We build fast pick-and-place gantries and need a linear axis module with a driven carriage, delivered without motor. It moves grippers and small tools horizontally in our next machine series.

1. Volume and cost: 200 axes a year, at most €2,300 manufacturing cost each, and at most €8,000 for tooling.
2. Motion: 5 m/s. Acceleration of 60 m/s² with 12 kg, 40 m/s² with 25 kg and 24 m/s² with 50 kg. Everything we fix to the carriage counts as load.
3. Stroke: the shortest in which the carriage reaches 5 m/s and stops again. Other lengths follow to order.
4. Feed force: 2,500 N from rest, 1,600 N at 5 m/s.
5. Loads on the carriage's top, each acting alone: 6,000 N down, 2,500 N sideways, 1,000 N m in pitch.
6. If the carriage passes a limit switch at speed, the drive must have room to stop it. Our controller reacts in 8 ms.
7. Bare axis: at most 1,650 x 160 x 190 mm and 50 kg. Columns stand 160 mm apart beside the last 150 mm of each end. Nothing may project there, gearmotor included.
8. Gearmotor, to fit from either side: 62 mm pilot, four M6 on a 54 mm square, three 8 mm pins on a 73 mm circle, 22 mm shaft with 6 mm key.
9. Tool plate: two rows 110 mm apart. Each has M8 screws at 0, ±103 and ±138.5 mm, and 8 mm pins at ±120.75 mm.
10. Machine frame: DIN 508 size 8 slot nuts in two rows 116 mm apart. Switches sit at the sides on flat M5 nuts, 10 x 4 mm.
11. Surroundings: dry hall up to 40 °C, behind a guard, IP20.
12. Service: greasing from either side without dismantling. The drive element that wears fastest is changed with the tool plate in place.

The designer's answer:

## What 5 m/s does to the length

Reaching 5 m/s and stopping again at 60 m/s² takes 5²/60 = 0.417 m, so the stroke is 420 mm. Beyond a switch the carriage runs 5 x 0.008 = 40 mm before the drive reacts, then 5²/(2 x 60) = 208 mm while braking. I allow 250 mm at each end. Travel is therefore 920 mm, of which more than half is safety room.

The vertical loads on the guide, with four runner blocks spaced 250 mm along and 71 mm across:

| Case | Per block |
|---|---|
| 6,000 N down | 6,000/4 = 1,500 N |
| 1,000 N m pitch | 1,000/0.25/2 = 2,000 N |
| 2,500 N sideways, 135 mm above the balls | 2,500 x 0.135/0.071/2 = 2,380 N |

## Where the gearmotor can go

| Drive | Result |
|---|---|
| Ball screw, 40 mm lead | 5 m/s needs 7,500 rpm; out |
| Belt round end pulleys | The gearmotor sits beside an end, between the columns; out |
| Rack and pinion | The motor rides along, but the open teeth need grease and a separate cover |
| Fixed belt, pulley in the carriage | The motor rides along, and the belt also covers the slot; chosen |

Until a buffer is squeezed, the carriage's middle comes no closer than 278 mm to the axis's end, so a gearmotor that reaches up to 120 mm from its shaft along the travel clears the columns, with 278 - 150 - 120 = 8 mm left for the buffer's squeeze. The price is that the gearmotor counts as load.

## Getting the load past the belt

Rails and blocks run inside an aluminium extrusion, 140 x 85 mm, with an open top. The 50 mm belt lies over ledges 47 mm apart and closes the opening. In the carriage it runs under an idler, over the pulley and under a second idler.

The slide can reach the housing only inside that loop. It sends up a saddle with two horns, one between the pulley and each rising strand. This settles the idler spacing:

| Idlers from pulley | Wrap | Room for a horn, 13.5 mm below the pulley axis |
|---|---|---|
| 85 mm | 143°, 9 teeth | 4.5 mm; no M8 fits |
| 102.5 mm | 105°, 7 teeth | 17 mm; chosen |

Two 12 mm dowels, 78 mm apart, lock saddle and housing halves together. Pitch puts 1,000/0.078/2 = 6,400 N on each joint face. The dowel is hollow there, with an M8 thread in 12 mm: 6,400/63 mm² = 102 MPa in C45, which yields in shear at about 200.

## Seven teeth and the force path

I take an AT10 belt and 24 teeth, so one turn is 240 mm and the pitch radius 38.2 mm. At 5 m/s the pulley turns at 1,250 rpm. An AT10 tooth bears 7.35 N per mm of width at rest and 4.67 N at 5 m/s. Pretension is 2,500 N, so neither run goes slack, and a belt end sees up to 5,000 N.

| Element | Needs | Gives |
|---|---|---|
| Pulley from rest | 2,500 x 0.0382 = 95.5 N m | 7 x 50 x 7.35 = 2,572 N, 98 N m |
| Pulley at 5 m/s | 61 N m | 7 x 50 x 4.67 = 1,634 N, 62 N m |
| Pulley bearings, 6908 | about 3.1 kN each | about 13 kN dynamic |
| Idler bearings, 6204 | 2 x 5,000 x sin 26.4°/2 = 2.2 kN each | about 13 kN dynamic |
| Belt clamp | 5,000 N | 9 teeth 3,300 N, friction 3,600 N |
| Clamp on its floor | 5,000 N | 50 kN x 0.15 = 7,500 N |
| Runner blocks, size 15 | 2,380 N plus 2,500/4 N sideways = 3.0 kN | around 8 kN dynamic |

The customer's drive must limit its torque along the 98 to 62 N m line. The housing roof lies 1.25 mm over the belt's back, half a tooth's height, so the belt cannot jump.

## Holding and drawing the belt's ends

Each end lies in a toothed slider under a bolted plate. Two M6 screws draw the closed clamp outward within 8 mm of travel. The cover then presses on the slider's four posts and holds it by friction, so the tension screws carry no feed force. The belt pulls both end blocks onto the profile.

## Rails under the lips

A single size 15 rail would take the side load's 338 N m across 15 mm, which is 22.5 kN. Two rails 71 mm apart avoid that. The profile's lips overhang them, so they are screwed from below, 21 M5 each. One rail lies against a milled shoulder. The other has 0.3 mm of float, and the carriage aligns it.

## Materials and processes at 200 a year

An extrusion die, taken at €5,000, costs €25 an axis in the first year. A die-casting tool for the housing would break the tooling limit, so the other made pieces are cut from stock. The housing halves are one part used twice. Aluminium keeps the moving mass low, since every extra kilogram costs 60 N.

With solid halves, 60 m/s² with 12 kg would take 1,610 N, over the 1,600 N rated at 5 m/s. Two pockets in each half's outer side, 33 mm deep round the axle screws, take out 1.07 kg in all. Pitch puts 1,000/0.2415/2 = 2,070 N on each end of a half, 63 mm from the pocket's inner edge. Even without the 9 mm wall behind them, the strips above and below the pocket hold as separate beams. The upper one, 24 mm high, bears the pitch with 2,070 x 63/(33 x 24²/6) = 41 MPa. The lower one, 20.5 mm high, carries the axle screw's boss and bears the idler's 2.2 kN, 45 mm out, with 2,200 x 45/(33 x 20.5²/6) = 43 MPa. 6061-T6 yields at about 240 MPa.

| Piece | Material | Process | What it asks of the shape |
|---|---|---|---|
| Profile | 6063-T6 | extruded, milled, drilled | constant section, seats reachable through the slot |
| Rail strips | C45 | sawn, drilled | stock bar size |
| Slide | 6061-T6 | milled | four block seats in one set-up |
| Housing halves | 6061-T6 | milled | open cavity, plain through bore, pockets with 6 mm corners |
| End blocks, covers, sliders, clamp plates | 6061-T6 | milled | rounded pockets |
| Pulley | C45 | turned, grooves milled, keyway broached, seats ground | no flanges |
| Idlers | 6061-T6 | turned from tube | both seats in one chucking |
| Idler axles, saddle dowels | C45 | turned, ground | plain cylindrical seats |

Rails, blocks, belt (1,530 mm), bearings, buffers, circlips, washers, nipples and screws are bought. The axis carries no cables. Switches sit in the side slots, and the motor cable needs the customer's drag chain.

## Assembly and service

1. Slide strips and rails into the profile. Screw down the datum rail, and hold the other by its end screws.
2. Screw the blocks to the slide, then add dowels, far housing half, axles and pulley.
3. Lay in the belt with its idlers, and close the near half.
4. Run the carriage on, tightening the second rail as it passes.
5. Fit end blocks and sliders, clamp the belt, fit the covers loosely, tension, and tighten the covers.

Two nipples on either side reach all four blocks through drillings in housing and slide. For a belt change, the saddle's feet form ramps that lift a new end to the pulley. Two tongues in the roof lead it round, with the housing shut.

## Check against the brief

| Need | Verdict |
|---|---|
| 1 Cost | Not costed. One die, equal halves and stock bearings serve it, but pieces and tooling have to be quoted before release |
| 2 Motion | To be tested. With an estimated 13.1 kg of carriage and 0.7 kg for the idlers' spin, 12 kg needs 25.8 x 60 = 1,548 N before seal drag, 25 kg needs 38.8 x 40 = 1,552 N and 50 kg needs 63.8 x 24 = 1,531 N. Of the 1,600 N rated at 5 m/s that leaves 48 N for drag, which has to be measured. The pulley's own spin takes about 0.8 x 60 = 48 N more at the shaft, not at the teeth, and the drive's limit must allow it |
| 3 Stroke | Met, 420 mm |
| 4 Feed force | To be tested. The teeth have 2 to 3 % in hand, before drag, but the belt cords at 5,000 N and bent back round 80 mm idlers are still to be confirmed with the supplier |
| 5 Loads | To be tested. Blocks and dowels carry them by calculation, and the pocketed halves carry the downward load and pitch; the halves under the side load, the profile's floor and the guide's life are open and still to be calculated |
| 6 Overrun | Met with 12 kg: 248 of 250 mm at a constant 60 m/s², and less in use, since the teeth bear more as the speed falls (7 x 50 x 5.74 = 2,010 N at 2 m/s). Missed from 5 m/s with heavier loads: even with that rising force, 25 kg has to be limited to 4.5 m/s and 50 kg to 3.6 m/s. The customer's drive must hold these limits, which cost nothing in this stroke: to stop within it, 25 kg can reach only √(40 x 0.42) = 4.1 m/s and 50 kg √(24 x 0.42) = 3.2 m/s. A longer stroke would lose speed to them, so the customer has to agree or order up to 0.04 + 5²/(2 x 24) = 0.56 m of overrun |
| 7 Size | Met, 1,476 x 146 x 172 mm. Clear ends are to be tested: they stay clear with a gearmotor that reaches up to 120 mm from its shaft along the travel, as long as a buffer is squeezed by no more than 8 mm. That isn't shown: 20 J in 8 mm takes 2,500 N on average, so the buffer's curve is needed from its supplier |
| 7 Mass | Met by estimate, 42.8 kg |
| 8 Gearmotor | Pilot, screws, pins and shaft diameter met on both sides; the hub begins 29 mm behind the flange, so the shaft's length is open. Housing and profile are equally wide, so a flange that reaches more than 38 mm below the shaft would rub on the profile's side, and the pins alone make a round flange 73 + 8 = 81 mm wide. A 3 mm pad round each pilot holds it clear. The switches go on the side away from the gearmotor, which would run into them in an overrun |
| 9, 10 Interfaces | Met: tool rows 2 x 55 = 110 mm apart, holes as listed; frame slots 2 x 58 = 116 mm apart, 14.5 x 7 mm for 13 x 6 mm nuts; side slots 10.6 x 4.5 mm |
| 11 40 °C | To be tested. By calculation the idlers' loosest bearing seat is still 0.001 mm tight at 47 °C. Pressing in smooths away more than that, so a tighter bore or bonded rings have to be settled |
| 11 IP20 | To be tested |
| 12 Greasing | Met with a gearmotor flange up to 100 mm wide; a wider one covers the nipples on its own side, which then have to move |
| 12 Belt change | To be tested |

Weak spots:
- The gearmotor uses up much of the 12 kg case; its mass, reach, flange and shaft length have to be asked of the customer.
- Seven teeth leave almost no reserve.
- The rubber buffers take about 20 J, or 0.8 m/s with 50 kg, and are no crash stop: with 12 kg, a drive that fails at 5 m/s leaves 25.1 x 5²/2 = 314 J. Shock absorbers or a guard that catches it must be agreed with the customer.

design.py (build123d, millimetres) builds the pieces and their assembly, and ends with product, the parts list, where each made piece names the folder of its shop programs. Its other words: bodies: what moves as one, the first standing still; joins: how the copies of a body hold; joints: a tree, each at 0 in the pose drawn; flexible: thin and springy; stops: copies that meet at the end of a range; couples: gears, screws, belts and cables; order: each copy with the way it comes from, and how far; show: about six seconds of the product at work; stands: false if it is held, hung or bolted down; mounted: what a wall, door or bench holds; in_place: wound, tied or threaded where it sits; carries: the load of its use; yearly: how many are made in a year; spec: the ratings, loads, sizes and flows of such a product; tools: tool points with their payload; tolerances: datums, sizes and fits that matter, by piece. Part 1 of 2:

FILE: design.py
"""Linear axis with a driven carriage: omega belt, two ball rails, chambered profile. Sold without a motor."""
from functools import cache
from math import asin, atan2, cos, degrees, hypot, pi, radians, sin, tan
from typing import NamedTuple

from build123d import *


# ---------------------------------------------------------------- holes

PITCH = {3: 0.5, 4: 0.7, 5: 0.8, 6: 1.0, 8: 1.25}
TAP_DRILL = {3: 2.5, 4: 3.3, 5: 4.2, 6: 5.0, 8: 6.8}
SCREW_HEAD = {3: (5.5, 2.5), 4: (7, 3), 5: (8.5, 4), 6: (10, 5), 8: (13, 6)}  # ISO 4762: head, key
LEAD_IN = 0.5
EDGE_BREAK = 0.3
# End blocks and clamp plates take one dowel in a reamed hole, and the other in a slot that points at it
DOWEL_FLOAT, DOWEL_PLAY = 0.3, 0.02  # room on each side of that dowel: along its slot, across it


class Holes(NamedTuple):
    """A pattern of equal holes in one face. Depths count from that face."""

    name: str
    at: list
    kind: str  # drilled, reamed or tapped
    d: float
    depth: float
    sink: float = 0  # counterbore: diameter
    sunk: float = 0  # counterbore: depth
    through: bool = False
    runs_on: float = 0  # depth of the tap drill, where it goes on as a passage
    broken: bool = False  # the counterbore's edge, where a hand meets it

    @property
    def core_depth(self):
        return self.runs_on or self.depth + 3 * PITCH[self.d]

    @property
    def mouth(self):
        return self.d + 2 * (LEAD_IN if self.d >= 6 else EDGE_BREAK)


def pair(x, y):
    return [(-x, y), (x, y)]


def four(x, y):
    return [(-x, -y), (x, -y), (x, y), (-x, y)]


def row(pitch, count):
    return [pitch * (k - (count - 1) / 2) for k in range(count)]


def mirrored(half):
    """A closed outline from its right half."""
    return half + [(-x, y) for x, y in reversed(half) if x]


# ---------------------------------------------------------------- main sizes

WIDTH = 140
HALF = WIDTH / 2
CARRIAGE_L = 308
STROKE = 420  # between the limit switches; cut to order, and the shortest that reaches 5 m/s at 60 m/s2
OVERRUN = 250  # beyond each switch: with 8 ms to react, the drive stops 12 kg from 5 m/s, 25 kg from 4.5 and 50 kg from 3.6
TRAVEL = STROKE + 2 * OVERRUN
FEED_FORCE = 2500  # N, peak, from rest
FAST_FORCE = 1600
PRETENSION = FEED_FORCE  # so that neither run of the belt goes slack
BUFFER_D, BUFFER_H, BUFFER_SUNK, BUFFER_STUD, BUFFER_Z = 30, 25, 3, 20, 41  # takes 20 J, or 0.8 m/s with 50 kg
BUFFER_OUT = BUFFER_H - BUFFER_SUNK  # stays between housing and end cover; the axis still has to run behind the machine's guard
PROFILE_L = CARRIAGE_L + TRAVEL + 2 * BUFFER_OUT
PROFILE_H = 85
FAR_END = CARRIAGE_L / 2 + BUFFER_OUT
NEAR_END = FAR_END - PROFILE_L
PROFILE_X = (FAR_END + NEAR_END) / 2
PULLEY_Z = 123

# ---------------------------------------------------------------- ball rails, size 15 to ISO 12090-1

RAIL_Y, RAIL_Z, RAIL_W, RAIL_H = 35.5, 27, 15, 16.2
RAIL_L = PROFILE_L - 2
RAIL_SIDE = [(RAIL_W / 2, 0), (RAIL_W / 2, 3.5), (6.6, 5.5), (5, 7.2), (5, 12), (6.8, 13.8), (6.8, 15.6), (6.2, RAIL_H)]
RAIL_PITCH = 60
RAIL_SCREWS = RAIL_L // RAIL_PITCH
RAIL_SCREW_X = row(RAIL_PITCH, RAIL_SCREWS)  # from below, since the lips overhang the rails
RAIL_THREADS = Holes("rail screws", [(x, 0) for x in RAIL_SCREW_X], "tapped", 5, 8)
# One disc cutter mills both seats through the slot, so the rails' shoulders stand outboard
SEAT_Y, SEAT_SHOULDER_W, SEAT_SHOULDER_H = RAIL_Y + RAIL_W / 2, 2.5, 1.5
RAIL_FLOAT = 0.3  # the near rail lies against its shoulder; the far one is clear of its own, and the carriage aligns it
STRIP_W, STRIP_H, STRIP_EDGE, STRIP_TOP = 15, 6, 0.5, 19.5  # spreads the load of the rail screws
STRIP_HOLES = Holes("rail screws", RAIL_THREADS.at, "drilled", 5.5, STRIP_H, through=True)

BLOCK_X, BLOCK_W, BLOCK_L, CAP_L = 125, 34, 40, 9
BLOCK_BOTTOM, BLOCK_TOP, BLOCK_PLAY = 4, 24, 0.04
BLOCK_THREADS = Holes("block screws", four(13, 13), "tapped", 4, 6)
BLOCKS = four(BLOCK_X, RAIL_Y)
CAP_THREADS = Holes("end cap screws", pair(12.5, 10), "tapped", 3, 5)
CAP_SCREWS = Holes("end cap screws", CAP_THREADS.at, "drilled", 3.2, CAP_L, 5.8, 4.5, through=True)
BLOCK_FACE = Plane.XY.offset(BLOCK_TOP)
BLOCK_ENDS = [Plane((way * BLOCK_L / 2, 0, 0), (0, way, 0), (way, 0, 0)) for way in (1, -1)]
CAP_FACE = Plane.YZ.offset(CAP_L)
CAP_INSET, CAP_PLAY = 0.3, 0.15
CAP_PORT = Holes("grease port, moulded shut", [(0, BLOCK_TOP - 3)], "drilled", 2, 1)
CAP_SIDES = [Plane((CAP_L / 2, -way * (BLOCK_W / 2 - CAP_INSET), 0), (way, 0, 0), (0, -way, 0)) for way in (1, -1)]

# ---------------------------------------------------------------- profile (y, z of the right half)

SIDE_SLOT_Z, BAND_W, BAND_DEPTH = 73, 17, 1  # the side slot lies in a sunk band, which aligns the switch brackets
# Mounting slots for DIN 508 size 8 nuts (foot 13 x 6, neck 4 high), with the mouth and chamber of DIN 650
SLOT_Y, SLOT_MOUTH, SLOT_W, SLOT_LIP, SLOT_H = 58, 8, 14.5, 4.5, 7
SLOT_TOP = SLOT_LIP + SLOT_H
SLOT_SIDE = [(SLOT_MOUTH / 2, 0), (SLOT_MOUTH / 2, SLOT_LIP), (SLOT_W / 2, SLOT_LIP), (SLOT_W / 2, SLOT_TOP),
             (SLOT_MOUTH / 2, SLOT_TOP), (SLOT_MOUTH / 2, SLOT_TOP + 1)]
PORTS = pair(45, 8) + pair(46, 77.5)  # screw channels for the end blocks; their slits are narrowed to take a tap
PROFILE_OUTLINE = [
    *[(SLOT_Y - y, z) for y, z in mirrored(SLOT_SIDE)], (HALF - 0.5, 0), (HALF, 0.5),
    (HALF, 13.5), (67.5, 13.5), (67.5, 16), (HALF, 20.5),  # groove for mounting clamps
    (HALF, SIDE_SLOT_Z - BAND_W / 2 - BAND_DEPTH), (HALF - BAND_DEPTH, SIDE_SLOT_Z - BAND_W / 2),
    (HALF - BAND_DEPTH, SIDE_SLOT_Z - 2.6), (66.7, SIDE_SLOT_Z - 2.6), (66.7, SIDE_SLOT_Z - 5.3),  # slot for flat M5 slot nuts, 10 x 4
    (62.2, SIDE_SLOT_Z - 5.3), (62.2, SIDE_SLOT_Z - 3), (61.2, SIDE_SLOT_Z - 2),
    (61.2, SIDE_SLOT_Z + 2), (62.2, SIDE_SLOT_Z + 3), (62.2, SIDE_SLOT_Z + 5.3),
    (66.7, SIDE_SLOT_Z + 5.3), (66.7, SIDE_SLOT_Z + 2.6), (HALF - BAND_DEPTH, SIDE_SLOT_Z + 2.6),
    (HALF - BAND_DEPTH, SIDE_SLOT_Z + BAND_W / 2), (HALF, SIDE_SLOT_Z + BAND_W / 2 + BAND_DEPTH),
    (HALF, PROFILE_H - 1), (HALF - 1, PROFILE_H),
    (29.5, PROFILE_H), (29, PROFILE_H - 0.5), (29, 73), (23.5, 73), (23.5, 69),  # belt slot and its ledge
    (27, 69), (27, 66.5), (31, 66.5), (31, 68), (39.5, 68), (41, 64.5), (43.5, 64.5), (43, 67),  # ribs under the lip
    (56.5, 67), (55.5, 65), (55.5, 51.5), (57.5, 51.5), (58.5, 52.5), (59.3, 46),  # inside of the wall
    (58.5, 38.5), (57, 40), (55.5, 40), (55.5, 25), (56.5, 23.5),
    (SEAT_Y + SEAT_SHOULDER_W, 23.5), (SEAT_Y + SEAT_SHOULDER_W, RAIL_Z + SEAT_SHOULDER_H),  # rail seat, as extruded
    (25.5, RAIL_Z + SEAT_SHOULDER_H), (25.5, 23),
]
FLOOR_CHAMBER = [(26.5, 4), (26.5, 10.5), (18.5, 19)]
CHAMBERS = [  # corner radius, outline
    (0.6, [(27.7, 13), (31, 13), (31, 4), (37, 4), (37, 13), (43.7, 13), (43.7, 3.6), (46.3, 3.6), (46.3, 13),
           (48, 15), (48, 18), (43.3, 18), (43.3, STRIP_TOP), (39.8, STRIP_TOP), (39, 20.5), (32, 20.5), (31.2, STRIP_TOP),
           (27.7, STRIP_TOP)]),
    (1.5, [(51.5, 15), (63.2, 15), (59.3, 20.5), (51.5, 20.5)]),
    (1.5, [(60.2, 26.5), (63.5, 23), (66, 23.5), (66, 36), (60.2, 36)]),
    (1.8, [(62.5, 40), (67, 40), (67, 52), (62.5, 52)]),
    (1.5, [(60, 56), (67, 56), (67, 63.5), (60, 63.5)]),
    (0.8, [(36, 73.5), (37.5, 73.5), (41.2, 76.3), (50.8, 76.3), (54.5, 73.5), (57.5, 73.5),
           (57.5, 81.5), (54.5, 81.5), (50.8, 78.7), (41.2, 78.7), (37.5, 81.5), (36, 81.5)]),
]
PORT_THREADS = Holes("end block screws", PORTS, "tapped", 8, 20)
PROFILE_DOWELS = Holes("end block dowels", pair(61, 81.5), "reamed", 4, 6.2)
PROFILE_UNDERSIDE = Holes("rail screws", [(x, y) for y in (-RAIL_Y, RAIL_Y) for x in RAIL_SCREW_X],
                          "drilled", 5.8, RAIL_Z, 10, STRIP_TOP - STRIP_H, through=True)
PROFILE_ENDS = [Plane((way * PROFILE_L / 2, 0, 0), (0, way, 0), (way, 0, 0)) for way in (1, -1)]

# ---------------------------------------------------------------- belt (AT10 to ISO 17396), pulley and idlers

BELT_W, BELT_PITCH, BELT_BACK, CORD_OVER_LAND = 50, 10, 2, 0.77
TOOTH_H, TOOTH_TIP, TOOTH_FLANK, TOOTH_R = 2.5, 5, 25, 0.4
PULLEY_TEETH = 24  # 240 mm a turn
PITCH_R = PULLEY_TEETH * BELT_PITCH / (2 * pi)
LAND_R = PITCH_R - CORD_OVER_LAND
GROOVE_R = LAND_R - TOOTH_H  # an AT belt stands on the tips of its teeth, and its lands clear the pulley's crests
GROOVE_H, GROOVE_ROOT, ROOT_R, TIP_R = 2.35, 5.1, 0.5, 1  # AT10 groove, narrowed to 0.1 of backlash
PULLEY_R = GROOVE_R + GROOVE_H
PULLEY_W = 52
HUB_L, HUB_BORE, SHOULDER_D, SHOULDER_L = 88, 22, 45, 60
KEY_W, KEY_TO = 6, 13.8  # DIN 6885 keyway for the 22 mm stub shaft of the drive coupling
PULLEY_BEARING = (40, 46, 62, 12)  # 6908: bore, inner ring, outside, width
IDLER_BEARING = (20, 28.6, 47, 14)  # 6204
BALL_SHARE, BEARING_GAP = 0.6, 0.05  # ball diameter, of the section's height
HUB_D, HUB_LIMITS = PULLEY_BEARING[0] + 0.015, [-0.006, 0.005]  # m5
# The outer rings slide in the halves. The far one stops on two shims and a circlip; a wave washer behind the near one takes up all play
SHIM_BORE, SHIM_T = 50, 1
SHIM_AT = SHOULDER_L / 2 + PULLEY_BEARING[3]
CLIP_AT = SHIM_AT + 2 * SHIM_T
PULLEY_CLIP = (65, 2, 2.15, 5.5)  # DIN 472: groove diameter, thickness, groove width, radial width
PULLEY_WAVE, IDLER_WAVE = (55, 61, 0.5), (21, 27, 0.3)  # bore, outside, thickness
WAVES, WAVE_GAP, WAVE_PRESS = 3, SHIM_T, 0.15  # they press in any gap from 0.6 to 1.8

IDLER_X, IDLER_DROP, IDLER_R = 102.5, 3.5, 40
IDLER_W, TRACK_W, FLANGE_H = 54, BELT_W + 1, 1.5  # their flanges guide the belt
IDLERS = pair(IDLER_X, -IDLER_DROP)
IDLER_BORE, IDLER_LIMITS = IDLER_BEARING[2] - 0.035, [-0.009, 0.009]  # the outer rings turn under load, and stay tight in warm aluminium
WEB_D, WEB_W = 41, 22  # the shoulder between them: one bearing is pressed against it from each side
# The axle's collar lies on the far half. From the near half, a spacer and a wave washer press both bearings toward it
SEAT_END = WEB_W / 2 + IDLER_BEARING[3]
AXLE_L, COLLAR_D, COLLAR_L = 70, 26, 3
AXLE_D = IDLER_BEARING[0] - 0.025  # f6: the inner rings stand still, and slide
AXLE_THREAD = Holes("axle screw", [(0, 0)], "tapped", 8, 16)
SPACER = (20.1, 28, 2)  # DIN 988 support ring: bore, outside, width

# The belt rises at this angle, and wraps 105 degrees of the pulley
RISE = degrees(asin((LAND_R + BELT_BACK + IDLER_R) / hypot(IDLER_X, IDLER_DROP)) + atan2(IDLER_DROP, IDLER_X))
TEETH_IN_MESH = int(PULLEY_TEETH * 2 * RISE / 360)
# An AT10 tooth bears 7.35 N a mm of width at rest, 5.74 at 2 m/s and 4.67 at 5 m/s. The drive's torque limit follows that line: 98, 76 and 62 N m.
PEAK_TORQUE, FAST_TORQUE = (round(TEETH_IN_MESH * BELT_W * newtons * PITCH_R, -3) for newtons in (7.35, 4.67))
LAND_Z = PULLEY_Z - IDLER_DROP - IDLER_R - BELT_BACK
FREE_SPAN = IDLER_X * cos(radians(RISE)) + IDLER_DROP * sin(radians(RISE))
LOOP_EXTRA = radians(RISE) * (LAND_R + BELT_BACK + IDLER_R) + FREE_SPAN - IDLER_X  # belt that each side of the loop takes up

# ---------------------------------------------------------------- housing half (x, y from the pulley's axis; z from the joint)

HOUSING_TOP, HOUSING_BOTTOM = 49, -36.5
CAVITY_DEPTH, CAVITY_R = SEAT_END + COLLAR_L, 42.25
MOUTH_L, MOUTH_LAND = 260, 1  # the cavity opens below between two blunt lands
# The roof lies half a tooth's height over the belt, so that it can't jump. Two tongues lead a belt's end round the pulley and under the next idler
GUARD_R, GUIDE_ANGLE, TONGUE_R = LAND_R + BELT_BACK + TOOTH_H / 2, 50, 1
BORE_D = PULLEY_BEARING[2]  # plain right through, so that a half draws off over its bearing
BORE_GROOVE_AT = CLIP_AT + PULLEY_CLIP[1]  # its outer flank
GREASE_D, GREASE_X, GREASE_DROP, NIPPLE_L = 3, 54.5, 28, 5.5
TOP_ROW = 55
PAD_R, PAD_H = 43, 3  # holds the drive flange clear of the profile, which is as wide as the housing
# A pocket round the boss of each axle screw lightens the half. This is the right half of its outline, from the axle
RECESS, RECESS_R = [(13, 13), (13, -12.5), (45, -12.5), (45, 28.5)], 6
RECESS_DEPTH = HALF - CAVITY_DEPTH - 9  # leaves 9 of wall to the cavity

JOINT_SCREWS = Holes("joint screws", [(-147.5, 42), (-51.5, 42), (77, 42), (141.5, -29)], "drilled", 6.6, HALF, 11, 6.5, through=True, broken=True)
SADDLE_SCREWS = Holes("saddle screws", pair(45.5, -13.5), "drilled", 9, HALF - CAVITY_DEPTH, 15, 8.5, through=True, broken=True)
DOWEL_SCREWS = SADDLE_SCREWS._replace(name="dowel screws", at=pair(39, -28))
AXLE_SEATS = Holes("axle seats", IDLERS, "reamed", IDLER_BEARING[0], AXLE_L / 2 + 1)
AXLE_SCREWS = Holes("axle screws", IDLERS, "drilled", 9, HALF - AXLE_SEATS.depth, 15, 8.5, through=True, broken=True)
NIPPLE_SEATS = Holes("nipple seats", pair(GREASE_X, -GREASE_DROP), "tapped", 5, 16, 7, 9, broken=True)
GREASE_WAYS = Holes("grease ways", NIPPLE_SEATS.at, "drilled", GREASE_D, HALF - CAVITY_DEPTH, through=True)
FLANGE_THREADS = Holes("drive flange screws", four(27, 27), "tapped", 6, 14)
FLANGE_PINS = Holes("drive flange pins", pair(36.5, 0) + [(0, 36.5)], "reamed", 8, 4)
CAM_THREADS = Holes("switch cam screws", pair(72, -23) + pair(IDLER_X, -23), "tapped", 4, 8)
# Both halves are one part, so each takes the other's screws
JOINT_THREADS = Holes("joint screws", JOINT_SCREWS.at, "tapped", 6, 19)
# Two dowels run through the saddle into both halves, locate all three, and carry the rated 1000 N m of pitch without friction.
# The screws in their two ends are tightened against each other
DOWEL_L = 76
DOWEL_SEATS = Holes("dowel seats", DOWEL_SCREWS.at, "reamed", 12, DOWEL_L / 2 + 0.5 - CAVITY_DEPTH)
DOWEL_D = DOWEL_SEATS.d - 0.01  # g6
DOWEL_THREAD = Holes("dowel screw", [(0, 0)], "tapped", 8, 20)
TOP_THREADS = Holes("load screws", pair(103, 0) + pair(138.5, 0), "tapped", 8, 16)
TOP_MIDDLE_THREAD = Holes("middle load screw", [(0, 0)], "tapped", 8, 11)
TOP_PINS = Holes("load pins", pair(120.75, 0), "reamed", 8, 8)

HOUSING_OUTER = Plane.XY.offset(HALF)
HOUSING_PAD = HOUSING_OUTER.offset(PAD_H)
HOUSING_JOINT = Plane((0, 0, 0), (-1, 0, 0), (0, 0, -1))
HOUSING_ROOF = Plane((0, HOUSING_TOP, TOP_ROW), (1, 0, 0), (0, 1, 0))

# ---------------------------------------------------------------- slide (z from the block seats)

SLIDE_Z = RAIL_Z + BLOCK_TOP
WING_Y, WING_H, WING_CHAMFER = RAIL_Y + BLOCK_W / 2, 12.5, 2.5
KEEL_Y, KEEL_H = RAIL_Y - BLOCK_W / 2, 25
RIDGE_Y, RIDGE_H, RIDGE_FILLET = 21.5, 23, 2
# Its saddle rises through the slot inside the belt's loop and carries the housing
SADDLE_W = 2 * CAVITY_DEPTH  # +0.04/0: the halves bear on the saddle below, and on each other along the roof
SADDLE_X, HORN_TOP = 94, -3
SADDLE_BASE = SLIDE_Z + RIDGE_H - PULLEY_Z
SADDLE_GAP = LAND_Z - TOOTH_H - SLIDE_Z - RIDGE_H
RAMP_R = -IDLER_DROP - SADDLE_BASE  # its feet run out round the idlers into the ridge, and lift a belt's end up to the pulley
FLANK_THREADS = Holes("housing screws", SADDLE_SCREWS.at, "tapped", 8, 24, runs_on=SADDLE_W / 2)
DOWEL_BORES = Holes("saddle dowels", DOWEL_SEATS.at, "reamed", DOWEL_SEATS.d, SADDLE_W, through=True)
SADDLE_MIDDLE = Plane.XZ.shift_origin((0, 0, PULLEY_Z - SLIDE_Z))
SADDLE_FLANKS = [Plane((0, -way * SADDLE_W / 2, PULLEY_Z - SLIDE_Z), (way, 0, 0), (0, -way, 0)) for way in (1, -1)]

BLOCK_SCREWS = Holes("block screws", [(x + u, y + v) for x, y in BLOCKS for u, v in BLOCK_THREADS.at],
                     "drilled", 4.5, RIDGE_H, 11, 15.8, through=True)

# Grease runs from a nipple into the saddle, down a gallery, along the ridge, down a second gallery, and by two ways of equal length
# through the wings into the tops of the blocks' inner caps. O-rings seal each joint, and plugs each drilling
ORING, ORING_SEAT, ORING_FITTED = (4, 1.5), 7.2, 1.2
GALLERY_X, INLET_X = GREASE_X + 2, BLOCK_X - (BLOCK_L + CAP_L) / 2
RIDGE_WAY_Z, WING_WAY_Z = 16.5, 5.5
FLANK_GREASE = Holes("grease ways", NIPPLE_SEATS.at, "drilled", GREASE_D, SADDLE_W / 2, ORING_SEAT, ORING_FITTED)
GALLERIES = Holes("inner grease galleries", pair(GALLERY_X, 0), "tapped", 8, 10.5, runs_on=KEEL_H + PULLEY_Z - GREASE_DROP - SLIDE_Z + GREASE_D / 2)
OUTER_GALLERIES = Holes("outer grease galleries", pair(INLET_X, 0), "drilled", 5, KEEL_H + RIDGE_WAY_Z)
OUTER_MOUTHS = GALLERIES._replace(name="plugs of the outer galleries", at=OUTER_GALLERIES.at, runs_on=0)
RIDGE_WAY = GALLERIES._replace(name="grease way in the ridge", at=[(0, RIDGE_WAY_Z)], runs_on=CARRIAGE_L / 2 - GALLERY_X - 2.5)
WING_WAYS = GALLERIES._replace(name="grease ways in the wings", at=pair(INLET_X, WING_WAY_Z), runs_on=WING_Y + RAIL_Y + 4)
BLOCK_FEEDS = Holes("grease outlets", four(INLET_X, RAIL_Y), "drilled", GREASE_D, WING_WAY_Z, ORING_SEAT, ORING_FITTED - CAP_INSET)

SLIDE_TOP = Plane.XY.offset(RIDGE_H)
SLIDE_BOTTOM = Plane((0, 0, -KEEL_H), (1, 0, 0), (0, 0, -1))
SLIDE_ENDS = [Plane((way * CARRIAGE_L / 2, 0, 0), (0, way, 0), (way, 0, 0)) for way in (1, -1)]
FAR_WING = Plane((0, WING_Y, 0), (-1, 0, 0), (0, 1, 0))

# ---------------------------------------------------------------- end block (x from the profile's end), cover, tensioner

END_L, END_H, COVER_H, COVER_CHAMFER = 102, 86, 15, 3
ENTRY_L, ENTRY_W, ENTRY_DEPTH = 23, 11, 9  # slot nuts enter the side slots here
NUT_ENTRY_DEPTH = SLOT_TOP + 0.5  # and the mounting slots through like pockets in the underside
COVER_PITCH, COVER_ROW = 31, 36.5

# Each belt end is bolted into a slider with the belt's own tooth form, by a plate that bears on the belt alone: eight M5 at 3 N m, 24 kN.
# Of the 5000 N pull, nine teeth bear 3300 N; the belt's back passes 3600 N to the dowelled plate (friction 0.3, half the force crept away)
CLAMP_TEETH, TAKE_UP = 9, 8
SLIDER_L, SLIDER_W, SLIDER_H, SLIDER_R = CLAMP_TEETH * BELT_PITCH, 65, 19.5, 5
RACK_W, LEDGE_H = BELT_W, SLIDER_H - TOOTH_H
PLATE_L, PLATE_W, PLATE_T, PLATE_R, BELT_SQUEEZE = 84, 64, 12, 5, 0.2
PLATE_Z = SLIDER_H + BELT_BACK - BELT_SQUEEZE
# Two screws draw the closed clamp along the pocket. Its last tooth overhangs the wall that they bear on
POCKET_L, POCKET_W, POCKET_R, POCKET_FLOOR = SLIDER_L + TAKE_UP, 80, 12, LAND_Z - SLIDER_H
POCKET_X = POCKET_L / 2
STEP_L, STEP_H, STEP_R, SLIDER_PLAY, DRAW_Z = 9, 13, 6.5, 0.3, 6
# The cover stands on the slider's four posts, just clear of the block. Eased, it keeps the slider level while it is drawn.
# Tight, its six M6 press the slider on the floor with 50 kN and hold 7500 N, so the tension screws feel no feed force
COVER_Z = END_H + 0.2
POST_L, POST_W, POST_R, POST_FILLET, POST_H = 14, 7, 2, 4.5, COVER_Z - POCKET_FLOOR
POST_Y = (POCKET_W - SLIDER_PLAY - POST_W) / 2
POSTS = [(END_L / 2 - POCKET_X + x, y) for x, y in four(COVER_PITCH / 2, POST_Y)]
RELIEF_L, RELIEF_W, RELIEF_R, RELIEF_DEPTH = PLATE_L + TAKE_UP + 2, PLATE_W + 0.8, 4.5, 6  # clears the plate all along its way

END_SCREWS = Holes("end block screws", PORTS, "drilled", 9, END_L, 14, 9, through=True, broken=True)
DRAW_SCREWS = Holes("tension screws", pair(16, POCKET_FLOOR + DRAW_Z), "drilled", 6.6, END_L - POCKET_L + STEP_L, 11, 6.5, through=True, broken=True)
TOOL_THREADS = Holes("tool screws", [(-25, 20), (25, 45)], "tapped", 8, 18)
TOOL_CENTRES = Holes("tool screws with centring sleeves", [(-x, y) for x, y in TOOL_THREADS.at], "tapped", 8, 18, 12, 2.5, broken=True)
BUFFER_SEAT = Holes("buffer", [(0, BUFFER_Z)], "tapped", 8, BUFFER_SUNK + BUFFER_STUD + 2, BUFFER_D + 1, BUFFER_SUNK)
COVER_THREADS = Holes("cover screws", [(END_L / 2 + x, y) for y in (-COVER_ROW, COVER_ROW) for x in row(COVER_PITCH, 3)], "tapped", 6, 16, 6.4, 1)
COVER_SCREWS = Holes("cover screws", COVER_THREADS.at, "drilled", 6.6, COVER_H, 11, 6.2, through=True)
DRAW_THREADS = Holes("tension screws", [(y, DRAW_Z) for y, _ in DRAW_SCREWS.at], "tapped", 6, 26)
CLAMP_ROW = 28
CLAMP_THREADS = Holes("clamp screws", [(x, y) for y in (-CLAMP_ROW, CLAMP_ROW) for x in row(2 * BELT_PITCH, 4)], "tapped", 5, 11)
CLAMP_SCREWS = Holes("clamp screws", CLAMP_THREADS.at, "drilled", 5.5, PLATE_T, 10, 5.2, through=True)
CLAMP_DOWELS = Holes("clamp dowels", [(0, -CLAMP_ROW), (0, CLAMP_ROW)], "reamed", 5, 8.5)

END_INNER = Plane((0, 0, 0), (0, -1, 0), (-1, 0, 0))
END_OUTER = Plane.YZ.offset(END_L)
END_TOP = Plane.XY.offset(END_H)
SLIDER_END = Plane.YZ.offset(SLIDER_L / 2 - STEP_L)
SLIDER_LEDGE = Plane.XY.offset(LEDGE_H)
PLATE_TOP = Plane.XY.offset(PLATE_T)
COVER_TOP = Plane.XY.offset(COVER_H)

# Teeth from the pulley's crown to the middle of each clamp, and where that puts the sliders
FAR_TOOTH, NEAR_TOOTH = (round((abs(end) + POCKET_X + LOOP_EXTRA) / BELT_PITCH) for end in (FAR_END, NEAR_END))
FAR_CLAMP, NEAR_CLAMP = FAR_TOOTH * BELT_PITCH - LOOP_EXTRA, LOOP_EXTRA - NEAR_TOOTH * BELT_PITCH

BELOW = Plane((0, 0, 0), (1, 0, 0), (0, 0, -1))
UP = (Align.CENTER, Align.CENTER, Align.MIN)
DOWN = (Align.CENTER, Align.CENTER, Align.MAX)


# ---------------------------------------------------------------- features


def drill(face, *patterns):
    """Cuts hole patterns into a face of the part being built. Tapped and reamed mouths are chamfered."""
    for h in patterns:
        with Locations(face), Locations(*h.at):
            if h.sink:
                CounterBoreHole(h.d / 2, h.sink / 2, h.sunk, h.depth)
            elif h.kind == "drilled":
                Hole(h.d / 2, h.depth)
            else:
                CounterSinkHole(h.d / 2, h.mouth / 2, h.depth, 90)
            if h.kind == "tapped" and not h.through:
                Hole(TAP_DRILL[h.d] / 2, h.core_depth)
            if h.broken:
                CounterSinkHole(h.sink / 2, h.sink / 2 + EDGE_BREAK, h.sunk, 90)


def dowel_hole(dowels):
    """The round seat of a pair of dowels."""
    return dowels._replace(at=dowels.at[:1])


def dowel_slot(dowels, out=0):
    """Outline of the pair's slotted seat, that far outside its wall."""
    (u, v), (x, y) = dowels.at
    with BuildSketch(mode=Mode.PRIVATE) as slot, Locations((x, y)):
        SlotCenterToCenter(2 * DOWEL_FLOAT, dowels.d + 2 * (DOWEL_PLAY + out), degrees(atan2(y - v, x - u)))
    return slot.sketch


def dowel_seats(face, dowels):
    """Cuts hole and slot for a pair of dowels into a face of the part being built, each with its lead-in."""
    drill(face, dowel_hole(dowels))
    extrude(face * dowel_slot(dowels), -dowels.depth, mode=Mode.SUBTRACT)
    chamfer(edges(Select.LAST).group_by(Axis(face.origin, face.z_dir))[-1], EDGE_BREAK)


def break_edges(*axes):
    """Breaks the edges round the two outermost faces, along each axis, of the part being built."""
    outer = [faces().filter_by(axis).sort_by(axis)[k] for axis in axes for k in (0, -1)]
    chamfer([e for e in edges() if any(e in face.edges() for face in outer)], EDGE_BREAK)


def rims(part, d, *levels):
    """The round edges of diameter d about the z axis at those heights."""
    return [e for e in part.edges().filter_by(GeomType.CIRCLE)
            if abs(e.radius - d / 2) < 1e-3 and any((e.arc_center - Vector(0, 0, z)).length < 1e-3 for z in levels)]


def tooth(tip, height, flank):
    """Outline of a belt tooth or its groove: the tip on y = 0, widening upward."""
    return mirrored([(tip / 2, 0), (tip / 2 + height * tan(radians(flank)), height)])


def belt_line(over_land):
    """The belt's course from clamp to clamp, that far from the land between its teeth toward its back."""
    crown, dip = LAND_R + over_land, IDLER_R + BELT_BACK - over_land
    s, c = sin(radians(RISE)), cos(radians(RISE))
    low = -IDLER_DROP - dip
    under, leaves, meets = pair(IDLER_X, low), pair(IDLER_X - dip * s, -IDLER_DROP - dip * c), pair(crown * s, crown * c)
    with BuildLine(mode=Mode.PRIVATE) as course:
        Line((NEAR_CLAMP - SLIDER_L / 2, low), under[0])
        RadiusArc(under[0], leaves[0], -dip)
        Line(leaves[0], meets[0])
        RadiusArc(meets[0], meets[1], crown)
        Line(meets[1], leaves[1])
        RadiusArc(leaves[1], under[1], -dip)
        Line(under[1], (FAR_CLAMP + SLIDER_L / 2, low))
    return course.wire()


def cavity_outline():
    """The room for pulley, idlers, belt and saddle. It is open below."""
    s, c = sin(radians(GUIDE_ANGLE)), cos(radians(GUIDE_ANGLE))
    with BuildSketch(mode=Mode.PRIVATE) as room:
        Circle(GUARD_R)
        Polygon(*mirrored([(IDLER_X, (GUARD_R - IDLER_X * s) / c), (GUARD_R * s, GUARD_R * c)]), align=None)
        with Locations(*IDLERS):
            Circle(CAVITY_R)
        fillet(room.vertices().filter_by_position(Axis.Y, HOUSING_BOTTOM, 0), TONGUE_R)
    return room.sketch


def saddle_outline():
    """Two horns, each between the pulley and a rising strand of the belt, on feet that are rooted in the ridge."""
    s, c = sin(radians(RISE)), cos(radians(RISE))
    reach = GROOVE_R - SADDLE_GAP
    roots, toes = pair(IDLER_X, SADDLE_BASE - RIDGE_FILLET), pair(IDLER_X, SADDLE_BASE)
    knees, horns = pair(IDLER_X - RAMP_R * s, -IDLER_DROP - RAMP_R * c), pair((reach - HORN_TOP * c) / s, HORN_TOP)
    with BuildSketch(mode=Mode.PRIVATE) as flank:
        with BuildLine():
            Polyline(toes[0], *roots, toes[1])
            RadiusArc(toes[1], knees[1], RAMP_R)
            Polyline(knees[1], horns[1], horns[0], knees[0])
            RadiusArc(knees[0], toes[0], RAMP_R)
        make_face()
        Circle(PULLEY_R + SADDLE_GAP, mode=Mode.SUBTRACT)
    return flank.sketch


def pulley_section():
    with BuildSketch(mode=Mode.PRIVATE) as section:
        Circle(PULLEY_R)
        with PolarLocations(GROOVE_R, PULLEY_TEETH):
            Polygon(*tooth(GROOVE_ROOT, GROOVE_H, TOOTH_FLANK), rotation=-90, align=None, mode=Mode.SUBTRACT)
        fillet([v for v in section.vertices() if hypot(v.X, v.Y) < PULLEY_R - GROOVE_H / 2], ROOT_R)
        fillet([v for v in section.vertices() if hypot(v.X, v.Y) > PULLEY_R - GROOVE_H / 2], TIP_R)
    return section.sketch


def rack_section():
    """The slider's toothed bed from the side."""
    with BuildSketch(mode=Mode.PRIVATE) as section:
        Rectangle(SLIDER_L, SLIDER_H, align=(Align.CENTER, Align.MIN))
        with Locations(*[(x, LEDGE_H) for x in row(BELT_PITCH, CLAMP_TEETH)]):
            Polygon(*tooth(GROOVE_ROOT, TOOTH_H, TOOTH_FLANK), align=None, mode=Mode.SUBTRACT)
        fillet(section.vertices().group_by(Axis.Y)[1], ROOT_R)
        fillet(section.vertices().group_by(Axis.Y)[-1].sort_by(Axis.X)[1:-1], TIP_R)
    return section.sketch


def slider_outline():
    with BuildSketch(mode=Mode.PRIVATE) as plan:
        Rectangle(SLIDER_L, SLIDER_W)
        with Locations(*[(x, 0) for x, y in POSTS if y > 0]):
            Rectangle(POST_L, 2 * POST_Y + POST_W)
        inside = [v for v in plan.vertices() if abs(v.X) < SLIDER_L / 2 - SLIDER_R and abs(v.Y) < POST_Y]
        fillet(inside, POST_FILLET)
        for way, radius in ((Axis.X, SLIDER_R), (Axis.Y, POST_R)):
            fillet([v for k in (0, -1) for v in plan.vertices().group_by(way)[k]], radius)
    return plan.sketch


def profile_section():
    with BuildSketch(mode=Mode.PRIVATE) as section:
        Polygon(*mirrored(PROFILE_OUTLINE), align=None)
        left = [(radius, [(-y, z) for y, z in reversed(corners)]) for radius, corners in CHAMBERS]
        for radius, corners in [(1.5, mirrored(FLOOR_CHAMBER)), *CHAMBERS, *left]:
            with BuildLine():
                FilletPolyline(*corners, radius=radius, close=True)
            make_face(mode=Mode.SUBTRACT)
        with Locations(*PORTS):
            Circle(TAP_DRILL[PORT_THREADS.d] / 2, mode=Mode.SUBTRACT)
    return section.sketch


# ---------------------------------------------------------------- made pieces


def make_profile():
    with BuildPart() as profile:
        with BuildSketch(Plane.YZ):
            add(profile_section())
        extrude(amount=PROFILE_L / 2, both=True)
        with Locations((0, RAIL_FLOAT / 2, RAIL_Z)):
            Box(PROFILE_L, 2 * SEAT_Y + RAIL_FLOAT, SEAT_SHOULDER_H, align=UP, mode=Mode.SUBTRACT)
        drill(BELOW, PROFILE_UNDERSIDE)
        for end in PROFILE_ENDS:
            drill(end, PORT_THREADS, PROFILE_DOWELS)
    return profile.part


def make_rail_strip():
    with BuildPart() as strip:
        Box(RAIL_L, STRIP_W, STRIP_H, align=DOWN)
        fillet(strip.edges().filter_by(Axis.X), STRIP_EDGE)
        drill(Plane.XY, STRIP_HOLES)
    return strip.part


def make_slide():
    with BuildPart() as slide:
        with BuildSketch(Plane.YZ) as section:
            Polygon(*mirrored([(KEEL_Y, -KEEL_H), (KEEL_Y, 0), (WING_Y, 0), (WING_Y, WING_H - WING_CHAMFER),
                               (WING_Y - WING_CHAMFER, WING_H), (RIDGE_Y, WING_H), (RIDGE_Y, RIDGE_H)]), align=None)
            fillet([v for v in section.vertices() if hypot(abs(v.X) - RIDGE_Y, v.Y - WING_H) < 1e-3], RIDGE_FILLET)
        extrude(amount=CARRIAGE_L / 2, both=True)
        saddle = saddle_outline()
        extrude(SADDLE_MIDDLE * saddle, RIDGE_Y, both=True)
        with BuildSketch(SADDLE_MIDDLE):
            add(saddle)
            with Locations((0, SADDLE_BASE)):
                Rectangle(2 * SADDLE_X, -SADDLE_BASE, align=(Align.CENTER, Align.MIN), mode=Mode.INTERSECT)
        extrude(amount=SADDLE_W / 2, both=True)
        drill(SLIDE_TOP, BLOCK_SCREWS)
        drill(SLIDE_BOTTOM, GALLERIES, OUTER_MOUTHS, OUTER_GALLERIES)
        drill(FAR_WING, WING_WAYS)
        drill(BELOW, BLOCK_FEEDS)
        for flank, end in zip(SADDLE_FLANKS, SLIDE_ENDS):
            drill(flank, FLANK_THREADS, DOWEL_BORES, FLANK_GREASE)
            drill(end, RIDGE_WAY)
    return slide.part


def make_housing_half():
    with BuildPart() as half:
        with Locations((0, (HOUSING_TOP + HOUSING_BOTTOM) / 2)):
            Box(CARRIAGE_L, HOUSING_TOP - HOUSING_BOTTOM, HALF, align=UP)
        extrude(cavity_outline(), CAVITY_DEPTH, mode=Mode.SUBTRACT)
        with Locations((0, HOUSING_BOTTOM)):
            Box(MOUTH_L, 2 * MOUTH_LAND, CAVITY_DEPTH, align=UP, mode=Mode.SUBTRACT)
        break_edges(Axis.X, Axis.Y)
        with BuildSketch(HOUSING_OUTER) as pockets:
            with Locations(*IDLERS):
                Polygon(*mirrored(RECESS), align=None)
            fillet(pockets.vertices(), RECESS_R)
        extrude(amount=-RECESS_DEPTH, mode=Mode.SUBTRACT)
        chamfer([e for rim in half.faces().sort_by(Axis.Z)[-1].inner_wires() for e in rim.edges()], EDGE_BREAK)
        with BuildSketch(HOUSING_OUTER):  # the flange's pad, cut back round the screw heads beside it
            Circle(PAD_R)
            with Locations((0, HOUSING_BOTTOM + 1)):
                Rectangle(2 * PAD_R, 2 * PAD_R, align=(Align.CENTER, Align.MIN), mode=Mode.INTERSECT)
            with Locations(*SADDLE_SCREWS.at, *DOWEL_SCREWS.at):
                Circle(SADDLE_SCREWS.sink / 2 + 0.4, mode=Mode.SUBTRACT)
        extrude(amount=PAD_H)
        Hole(BORE_D / 2)  # H7: bearing seat, and centring for the drive flange
        chamfer(rims(half, BORE_D, CAVITY_DEPTH, HALF + PAD_H), LEAD_IN)
        with Locations((0, 0, BORE_GROOVE_AT)):
            Cylinder(PULLEY_CLIP[0] / 2, PULLEY_CLIP[2], align=DOWN, mode=Mode.SUBTRACT)
        drill(HOUSING_OUTER, JOINT_SCREWS, SADDLE_SCREWS, DOWEL_SCREWS, AXLE_SCREWS, NIPPLE_SEATS, GREASE_WAYS, CAM_THREADS)
        drill(HOUSING_PAD, FLANGE_THREADS, FLANGE_PINS)
        drill(HOUSING_JOINT, JOINT_THREADS)
        drill(HOUSING_JOINT.offset(-CAVITY_DEPTH), DOWEL_SEATS, AXLE_SEATS._replace(depth=AXLE_SEATS.depth - CAVITY_DEPTH))
        drill(HOUSING_ROOF, TOP_THREADS, TOP_MIDDLE_THREAD, TOP_PINS)
    return half.part


def make_pulley():
    with BuildPart() as pulley:
        extrude(pulley_section(), PULLEY_W / 2, both=True)
        Cylinder(SHOULDER_D / 2, SHOULDER_L)
        Cylinder(HUB_D / 2, HUB_L)
        Hole(HUB_BORE / 2)  # H7
        chamfer(rims(pulley, HUB_D, -HUB_L / 2, HUB_L / 2) + rims(pulley, HUB_BORE, -HUB_L / 2, HUB_L / 2), LEAD_IN)
        Box(KEY_TO, KEY_W, HUB_L, align=(Align.MIN, Align.CENTER, Align.CENTER), mode=Mode.SUBTRACT)
    return pulley.part


def make_idler():
    with BuildPart() as idler:
        Cylinder(IDLER_R, IDLER_W)
        with Locations(Plane.XY.offset(IDLER_W / 2), BELOW.offset(IDLER_W / 2)):
            Cylinder(IDLER_R + FLANGE_H, (IDLER_W - TRACK_W) / 2, align=DOWN)
            CounterBoreHole(WEB_D / 2, IDLER_BORE / 2, (IDLER_W - WEB_W) / 2)
        chamfer(rims(idler, IDLER_BORE, -IDLER_W / 2, IDLER_W / 2), LEAD_IN)
    return idler.part


def make_idler_axle():
    with BuildPart() as axle:
        Cylinder(AXLE_D / 2, AXLE_L)
        chamfer(axle.edges().filter_by(GeomType.CIRCLE), LEAD_IN)
        with Locations((0, 0, -SEAT_END)):
            Cylinder(COLLAR_D / 2, COLLAR_L, align=DOWN)
        for end in (Plane.XY, BELOW):
            drill(end.offset(AXLE_L / 2), AXLE_THREAD)
    return axle.part


def make_saddle_dowel():
    with BuildPart() as dowel:
        Cylinder(DOWEL_D / 2, DOWEL_L)
        chamfer(dowel.edges().filter_by(GeomType.CIRCLE), LEAD_IN)
        for end in (Plane.XY, BELOW):
            drill(end.offset(DOWEL_L / 2), DOWEL_THREAD)
    return dowel.part


def make_end_block():
    with BuildPart() as block:
        Box(END_L, WIDTH, END_H, align=(Align.MIN, Align.CENTER, Align.MIN))
        with BuildSketch(), Locations((0, -SLOT_Y), (0, SLOT_Y)):
            SlotOverall(2 * ENTRY_L, SLOT_W)
        extrude(amount=NUT_ENTRY_DEPTH, mode=Mode.SUBTRACT)
        for way in (1, -1):
            with BuildSketch(Plane.XZ.offset(way * HALF)), Locations((0, SIDE_SLOT_Z)):
                SlotOverall(2 * ENTRY_L, ENTRY_W)
            extrude(amount=-way * ENTRY_DEPTH, mode=Mode.SUBTRACT)
        break_edges(Axis.Y, Axis.Z)
        for length, corner, floor in ((POCKET_L, POCKET_R, POCKET_FLOOR + STEP_H), (POCKET_L - STEP_L, STEP_R, POCKET_FLOOR)):
            with BuildSketch(END_TOP):
                RectangleRounded(2 * length, POCKET_W, corner)
            extrude(amount=floor - END_H, mode=Mode.SUBTRACT)
        drill(Plane.XY.offset(POCKET_FLOOR), COVER_THREADS)
        drill(END_INNER, BUFFER_SEAT)
        dowel_seats(END_INNER, PROFILE_DOWELS)
        drill(END_OUTER, END_SCREWS, DRAW_SCREWS, TOOL_THREADS, TOOL_CENTRES)
    return block.part


def make_end_cover():
    with BuildPart() as cover:
        Box(END_L, WIDTH, COVER_H, align=(Align.MIN, Align.CENTER, Align.MIN))
        chamfer(cover.edges().filter_by(Axis.X).group_by(Axis.Z)[-1], COVER_CHAMFER)
        lower, *_, upper = cover.edges().group_by(Axis.Z)
        chamfer(lower + upper.filter_by(Axis.Y), EDGE_BREAK)  # tumbling breaks the others
        with BuildSketch(), Locations((POCKET_X, 0)):
            RectangleRounded(RELIEF_L, RELIEF_W, RELIEF_R)
        extrude(amount=RELIEF_DEPTH, mode=Mode.SUBTRACT)
        drill(COVER_TOP, COVER_SCREWS)
    return cover.part


def make_tension_slider():
    with BuildPart() as slider:
        extrude(slider_outline(), LEDGE_H)
        extrude(Plane.XZ * rack_section(), RACK_W / 2, both=True)
        with BuildSketch(), Locations(*POSTS):
            RectangleRounded(POST_L, POST_W, POST_R)
        extrude(amount=POST_H)
        with Locations((SLIDER_L / 2, 0)):
            Box(2 * STEP_L, POCKET_W, STEP_H + SLIDER_PLAY, align=UP, mode=Mode.SUBTRACT)
        drill(SLIDER_LEDGE, CLAMP_THREADS, CLAMP_DOWELS)
        drill(SLIDER_END, DRAW_THREADS)
    return slider.part


def make_clamp_plate():
    with BuildPart() as plate:
        with BuildSketch():
            RectangleRounded(PLATE_L, PLATE_W, PLATE_R)
        extrude(amount=PLATE_T)
        chamfer(plate.edges().group_by(Axis.Z)[0], EDGE_BREAK)
        drill(PLATE_TOP, CLAMP_SCREWS)
        dowel_seats(BELOW, CLAMP_DOWELS)  # the slot lies across the belt, so both dowels bear its pull
    return plate.part


# ---------------------------------------------------------------- bought pieces


@cache
def belt_side():
    """The whole belt from the side, with its teeth."""
    land, cords, back = belt_line(0), belt_line(CORD_OVER_LAND), belt_line(BELT_BACK)
    places = [(k + 0.5) * BELT_PITCH / cords.length for k in range(NEAR_TOOTH + FAR_TOOTH + CLAMP_TEETH)]
    with BuildSketch(mode=Mode.PRIVATE) as belt_tooth:
        Polygon(*tooth(TOOTH_TIP, TOOTH_H + CORD_OVER_LAND, TOOTH_FLANK), align=None)
        fillet(belt_tooth.vertices().group_by(Axis.Y)[0], TOOTH_R)
    with BuildSketch(mode=Mode.PRIVATE) as side:
        with BuildLine():
            add([land, back])
            Line(land @ 0, back @ 0)
            Line(land @ 1, back @ 1)
        make_face()
        with Locations(*[Location(cords @ u, degrees(atan2((cords % u).Y, (cords % u).X))) for u in places]):
            with Locations((0, -CORD_OVER_LAND - TOOTH_H)):
                add(belt_tooth.sketch)
    return side.sketch


def make_belt(start, end):
    """A stretch of the one unbroken belt: its two runs lie still in the slot, and its loop travels with the carriage."""
    side = belt_side()
    with BuildPart() as belt:
        with BuildSketch():
            add(side)
            with Locations(((start + end) / 2, 0)):
                Rectangle(end - start, 2 * PULLEY_Z, mode=Mode.INTERSECT)
        extrude(amount=BELT_W / 2, both=True)
    return belt.part


def make_rail():
    with BuildPart() as rail:
        with BuildSketch(Plane.YZ):
            Polygon(*mirrored(RAIL_SIDE), align=None)
        extrude(amount=RAIL_L / 2, both=True)
        chamfer(rail.edges().filter_by(Plane.YZ), LEAD_IN)  # leads wipers and balls on
        Box(RAIL_L, 6, 0.6, mode=Mode.SUBTRACT)  # relief in the foot
        drill(BELOW, RAIL_THREADS)
    return rail.part


def runner_section(inset, play):
    with BuildSketch(Plane.YZ, mode=Mode.PRIVATE) as section:
        with Locations((0, BLOCK_BOTTOM)):
            Rectangle(BLOCK_W - 2 * inset, BLOCK_TOP - BLOCK_BOTTOM - inset, align=(Align.CENTER, Align.MIN))
        chamfer(section.vertices().group_by(Axis.Y)[0], 1.5)
        Polygon(*mirrored([(y + play, z + play * (z == RAIL_H)) for y, z in RAIL_SIDE]), align=None, mode=Mode.SUBTRACT)
    return section.sketch


def make_runner_block():
    with BuildPart() as block:
        extrude(runner_section(0, BLOCK_PLAY), BLOCK_L / 2, both=True)
        drill(BLOCK_FACE, BLOCK_THREADS)
        for end in BLOCK_ENDS:
            drill(end, CAP_THREADS)
    return block.part


def make_runner_cap(pierced=False):
    with BuildPart() as cap:
        extrude(runner_section(CAP_INSET, CAP_PLAY), CAP_L, dir=(1, 0, 0))
        drill(CAP_FACE, CAP_SCREWS)
        for face in (CAP_FACE, *CAP_SIDES):
            drill(face, CAP_PORT)
        if pierced:
            with Locations((CAP_L / 2, 0, BLOCK_TOP)):
                Hole(CAP_PORT.d / 2)
    return cap.part


def make_ring(bore, outside, width, edge=0):
    with BuildPart() as ring:
        Cylinder(outside / 2, width, align=UP)
        Hole(bore / 2)
        if edge:
            chamfer(rims(ring, outside, 0, width), edge)
    return ring.part


def make_bearing_inner(bore, ring, outside, width):
    with BuildPart() as inner:
        Cylinder(ring / 2, width, align=UP)
        Hole(bore / 2)
        with Locations((0, 0, width / 2)):
            Torus((bore + outside) / 4, BALL_SHARE * (outside - bore) / 4)
    return inner.part


def make_bearing_outer(bore, ring, outside, width):
    with BuildPart() as outer:
        Cylinder(outside / 2, width, align=UP)
        Hole(ring / 2 + BEARING_GAP)
        chamfer(rims(outer, outside, 0, width), EDGE_BREAK)
        with Locations((0, 0, width / 2)):
            Torus((bore + outside) / 4, BALL_SHARE * (outside - bore) / 4 + BEARING_GAP, mode=Mode.SUBTRACT)
    return outer.part


def make_wave_washer(bore, outside, thickness):
    """It stands in its gap on z = 0, with its crests pressed into both neighbours."""
    middle, rise = (WAVE_GAP - thickness) / 2, (WAVE_GAP - thickness) / 2 + WAVE_PRESS
    turns = [radians(angle) for angle in range(0, 360, 15)]
    with BuildPart() as washer:
        with BuildLine(mode=Mode.PRIVATE) as edges:
            for d in (bore, outside):
                Spline(*[(d / 2 * cos(a), d / 2 * sin(a), middle + rise * cos(WAVES * a)) for a in turns], periodic=True)
        add(Solid.extrude(Face.make_surface_from_curves(*edges.edges()), (0, 0, thickness)))
    return washer.part


def make_circlip(groove_d, thickness, groove_w, radial):
    r = groove_d / 2
    with BuildPart() as clip:
        with BuildSketch():
            Circle(r)
            with Locations((-radial / 4, 0)):
                Circle(r - 0.75 * radial, mode=Mode.SUBTRACT)
            with PolarLocations(r - 0.75 * radial, 2, 168, 48):
                Circle(0.6 * radial)
                Circle(1.25, mode=Mode.SUBTRACT)
            Polygon((0, 0), (-groove_d, 0.14 * groove_d), (-groove_d, -0.14 * groove_d), align=None, mode=Mode.SUBTRACT)
        extrude(amount=thickness)
    return clip.part


def make_cap_screw(m, length):
    head, key = SCREW_HEAD[m]
    with BuildPart() as screw:
        Cylinder(head / 2, m, align=UP)
        Cylinder(m / 2, length, align=DOWN)
        chamfer(rims(screw, head, m) + rims(screw, m, -length), m / 10)
        with BuildSketch(Plane.XY.offset(m)):
            RegularPolygon(key / 2, 6, major_radius=False, rotation=30)
        extrude(amount=-0.55 * m, mode=Mode.SUBTRACT)
    return screw.part


def make_set_screw(m, length):
    with BuildPart() as screw:
        Cylinder(m / 2, length, align=DOWN)
        chamfer(rims(screw, m, -length), 0.6)
        with BuildSketch():
            RegularPolygon(m / 4, 6, major_radius=False)
        extrude(amount=-0.75 * m, mode=Mode.SUBTRACT)
    return screw.part


def make_dowel(d, length):
    with BuildPart() as dowel:
        Cylinder(d / 2, length, align=UP)
        chamfer(dowel.edges().filter_by(GeomType.CIRCLE), d / 10)
    return dowel.part


def make_oring():
    bore, cord = ORING
    with BuildPart() as ring:
        Torus((bore + cord) / 2, cord / 2)
    return ring.part


def make_grease_nipple():
    with BuildPart() as nipple:
        Cylinder(3.25, 2, align=UP)
        Cylinder(NIPPLE_SEATS.d / 2, NIPPLE_L, align=DOWN)
        with Locations((0, 0, 2)):
            CounterSinkHole(1, 2.5, counter_sink_angle=120)
            Box(7, 0.8, 0.8, align=DOWN, mode=Mode.SUBTRACT)
    return nipple.part


def make_buffer():
    with BuildPart() as buffer:
        Cylinder(BUFFER_D / 2, BUFFER_H, align=UP)
        fillet(rims(buffer, BUFFER_D, BUFFER_H), 2)
        Cylinder(BUFFER_SEAT.d / 2, BUFFER_STUD, align=DOWN)
    return buffer.part


# ---------------------------------------------------------------- assembly


def seats(place, face, holes, lift=0):
    """Where a fastener sits in each hole of a pattern."""
    return [place * face.location * Pos(x, y, lift - holes.sunk) for x, y in holes.at]

def copies(name, first, last=None):
    """Names of the copies 1 to first, or first to last."""
    return [f"{name}-{k}" for k in (range(first, last + 1) if last else range(1, first + 1))]


if __name__ == "__main__":
    at_profile = Pos(PROFILE_X, 0, 0)
    at_slide = Pos(0, 0, SLIDE_Z)
    at_drive = Pos(0, 0, PULLEY_Z) * Rot(90, 0, 0)
    halves = [at_drive, at_drive * Rot(0, 180, 0)]  # near, far
    idlers = [at_drive * Pos(x, y) for x, y in IDLERS]
    idler_ends = [idler * Rot(0, turn, 0) for idler in idlers for turn in (0, 180)]
    blocks = [Pos(x, y, RAIL_Z) for x, y in BLOCKS]
    caps = [block * Rot(0, 0, turn + 180 * (block.position.X < 0)) * Pos(BLOCK_L / 2, 0, 0) for block in blocks for turn in (0, 180)]  # outer, inner
    ends = [Pos(FAR_END, 0, 0), Pos(NEAR_END, 0, 0) * Rot(0, 0, 180)]
    covers = [end * Pos(0, 0, COVER_Z) for end in ends]
    sliders = [Pos(FAR_CLAMP, 0, POCKET_FLOOR), Pos(NEAR_CLAMP, 0, POCKET_FLOOR) * Rot(0, 0, 180)]
    plates = [slider * Pos(0, 0, PLATE_Z) for slider in sliders]
    shims = [*[side * Pos(0, 0, CLIP_AT - SHIM_T) for side in halves], halves[1] * Pos(0, 0, SHIM_AT)]
    drillings = [(SLIDE_BOTTOM, GALLERIES), (SLIDE_BOTTOM, OUTER_MOUTHS), *[(end, RIDGE_WAY) for end in SLIDE_ENDS], (FAR_WING, WING_WAYS)]

    rail, strip, block, cap, inlet_cap = make_rail(), make_rail_strip(), make_runner_block(), make_runner_cap(), make_runner_cap(pierced=True)
    half, idler, axle, saddle_dowel = make_housing_half(), make_idler(), make_idler_axle(), make_saddle_dowel()
    end_block, cover, slider, plate = make_end_block(), make_end_cover(), make_tension_slider(), make_clamp_plate()
    buffer, nipple, oring = make_buffer(), make_grease_nipple(), make_oring()
    pulley_inner, idler_inner = make_bearing_inner(*PULLEY_BEARING), make_bearing_inner(*IDLER_BEARING)
    pulley_outer, idler_outer = make_bearing_outer(*PULLEY_BEARING), make_bearing_outer(*IDLER_BEARING)
    shim, spacer, pulley_clip = make_ring(SHIM_BORE, BORE_D - 0.2, SHIM_T), make_ring(*SPACER), make_circlip(*PULLEY_CLIP)
    pulley_wave, idler_wave = make_wave_washer(*PULLEY_WAVE), make_wave_washer(*IDLER_WAVE)
    m3x8, m4x12, m5x20 = make_cap_screw(3, 8), make_cap_screw(4, 12), make_cap_screw(5, 20)
    m6x30, m6x50, m6x80 = (make_cap_screw(6, length) for length in (30, 50, 80))
    m8x40, m8x55, m8x110 = (make_cap_screw(8, length) for length in (40, 55, 110))
    plug, pin4x12, pin5x20 = make_set_screw(8, 8), make_dowel(4, 12), make_dowel(5, 20)

    assembly = Compound(children=[
        at_profile * make_profile(),  # Profile-1
        *[at_profile * Pos(0, y, RAIL_Z) * rail for y in (-RAIL_Y, RAIL_Y)],  # Rail
        *[at_profile * Pos(0, y, STRIP_TOP) * strip for y in (-RAIL_Y, RAIL_Y)],  # Rail strip
        *[p * m5x20 for p in seats(at_profile, BELOW, PROFILE_UNDERSIDE)],  # Rail screw
        *[p * end_block for p in ends],  # End block
        *[p * pin4x12 for end in ends for p in seats(end, END_INNER, PROFILE_DOWELS, -PROFILE_DOWELS.depth)],  # End dowel
        *[p * buffer for end in ends for p in seats(end, END_INNER, BUFFER_SEAT)],  # Buffer
        *[p * m8x110 for end in ends for p in seats(end, END_OUTER, END_SCREWS)],  # End screw
        *[p * slider for p in sliders],  # Tension slider
        *[p * m6x30 for end in ends for p in seats(end, END_OUTER, DRAW_SCREWS)],  # Tension screw
        at_drive * make_belt(NEAR_END - END_L, -IDLER_X),  # Belt near run-1
        at_drive * make_belt(-IDLER_X, IDLER_X),  # Belt loop-1
        at_drive * make_belt(IDLER_X, FAR_END + END_L),  # Belt far run-1
        *[p * plate for p in plates],  # Clamp plate
        *[p * pin5x20 for place in sliders for p in seats(place, SLIDER_LEDGE, CLAMP_DOWELS, -CLAMP_DOWELS.depth)],  # Clamp dowel
        *[p * m5x20 for place in plates for p in seats(place, PLATE_TOP, CLAMP_SCREWS)],  # Clamp screw
        *[p * cover for p in covers],  # End cover
        *[p * m6x50 for place in covers for p in seats(place, COVER_TOP, COVER_SCREWS)],  # Cover screw
        at_slide * make_slide(),  # Slide-1
        *[p * block for p in blocks],  # Runner block
        *[p * cap for p in caps[::2]],  # Runner cap
        *[p * inlet_cap for p in caps[1::2]],  # Runner inlet cap
        *[p * m3x8 for place in caps for p in seats(place, CAP_FACE, CAP_SCREWS)],  # Runner cap screw
        *[p * m4x12 for p in seats(at_slide, SLIDE_TOP, BLOCK_SCREWS)],  # Block screw
        *[p * plug for face, holes in drillings for p in seats(at_slide, face, holes)],  # Grease plug
        *[at_drive * Pos(x, y) * saddle_dowel for x, y in DOWEL_SEATS.at],  # Saddle dowel
        *[p * oring for flank in SADDLE_FLANKS for p in seats(at_slide, flank, FLANK_GREASE, ORING_FITTED / 2)],  # Grease seal
        *[p * oring for p in seats(at_slide, BELOW, BLOCK_FEEDS, ORING_FITTED / 2)],  # Grease seal
        *[p * half for p in halves],  # Housing half
        *[p * m6x80 for side in halves for p in seats(side, HOUSING_OUTER, JOINT_SCREWS)],  # Joint screw
        *[p * m8x55 for side in halves for p in seats(side, HOUSING_OUTER, SADDLE_SCREWS)],  # Saddle screw
        *[p * m8x40 for side in halves for p in seats(side, HOUSING_OUTER, DOWEL_SCREWS)],  # Dowel screw
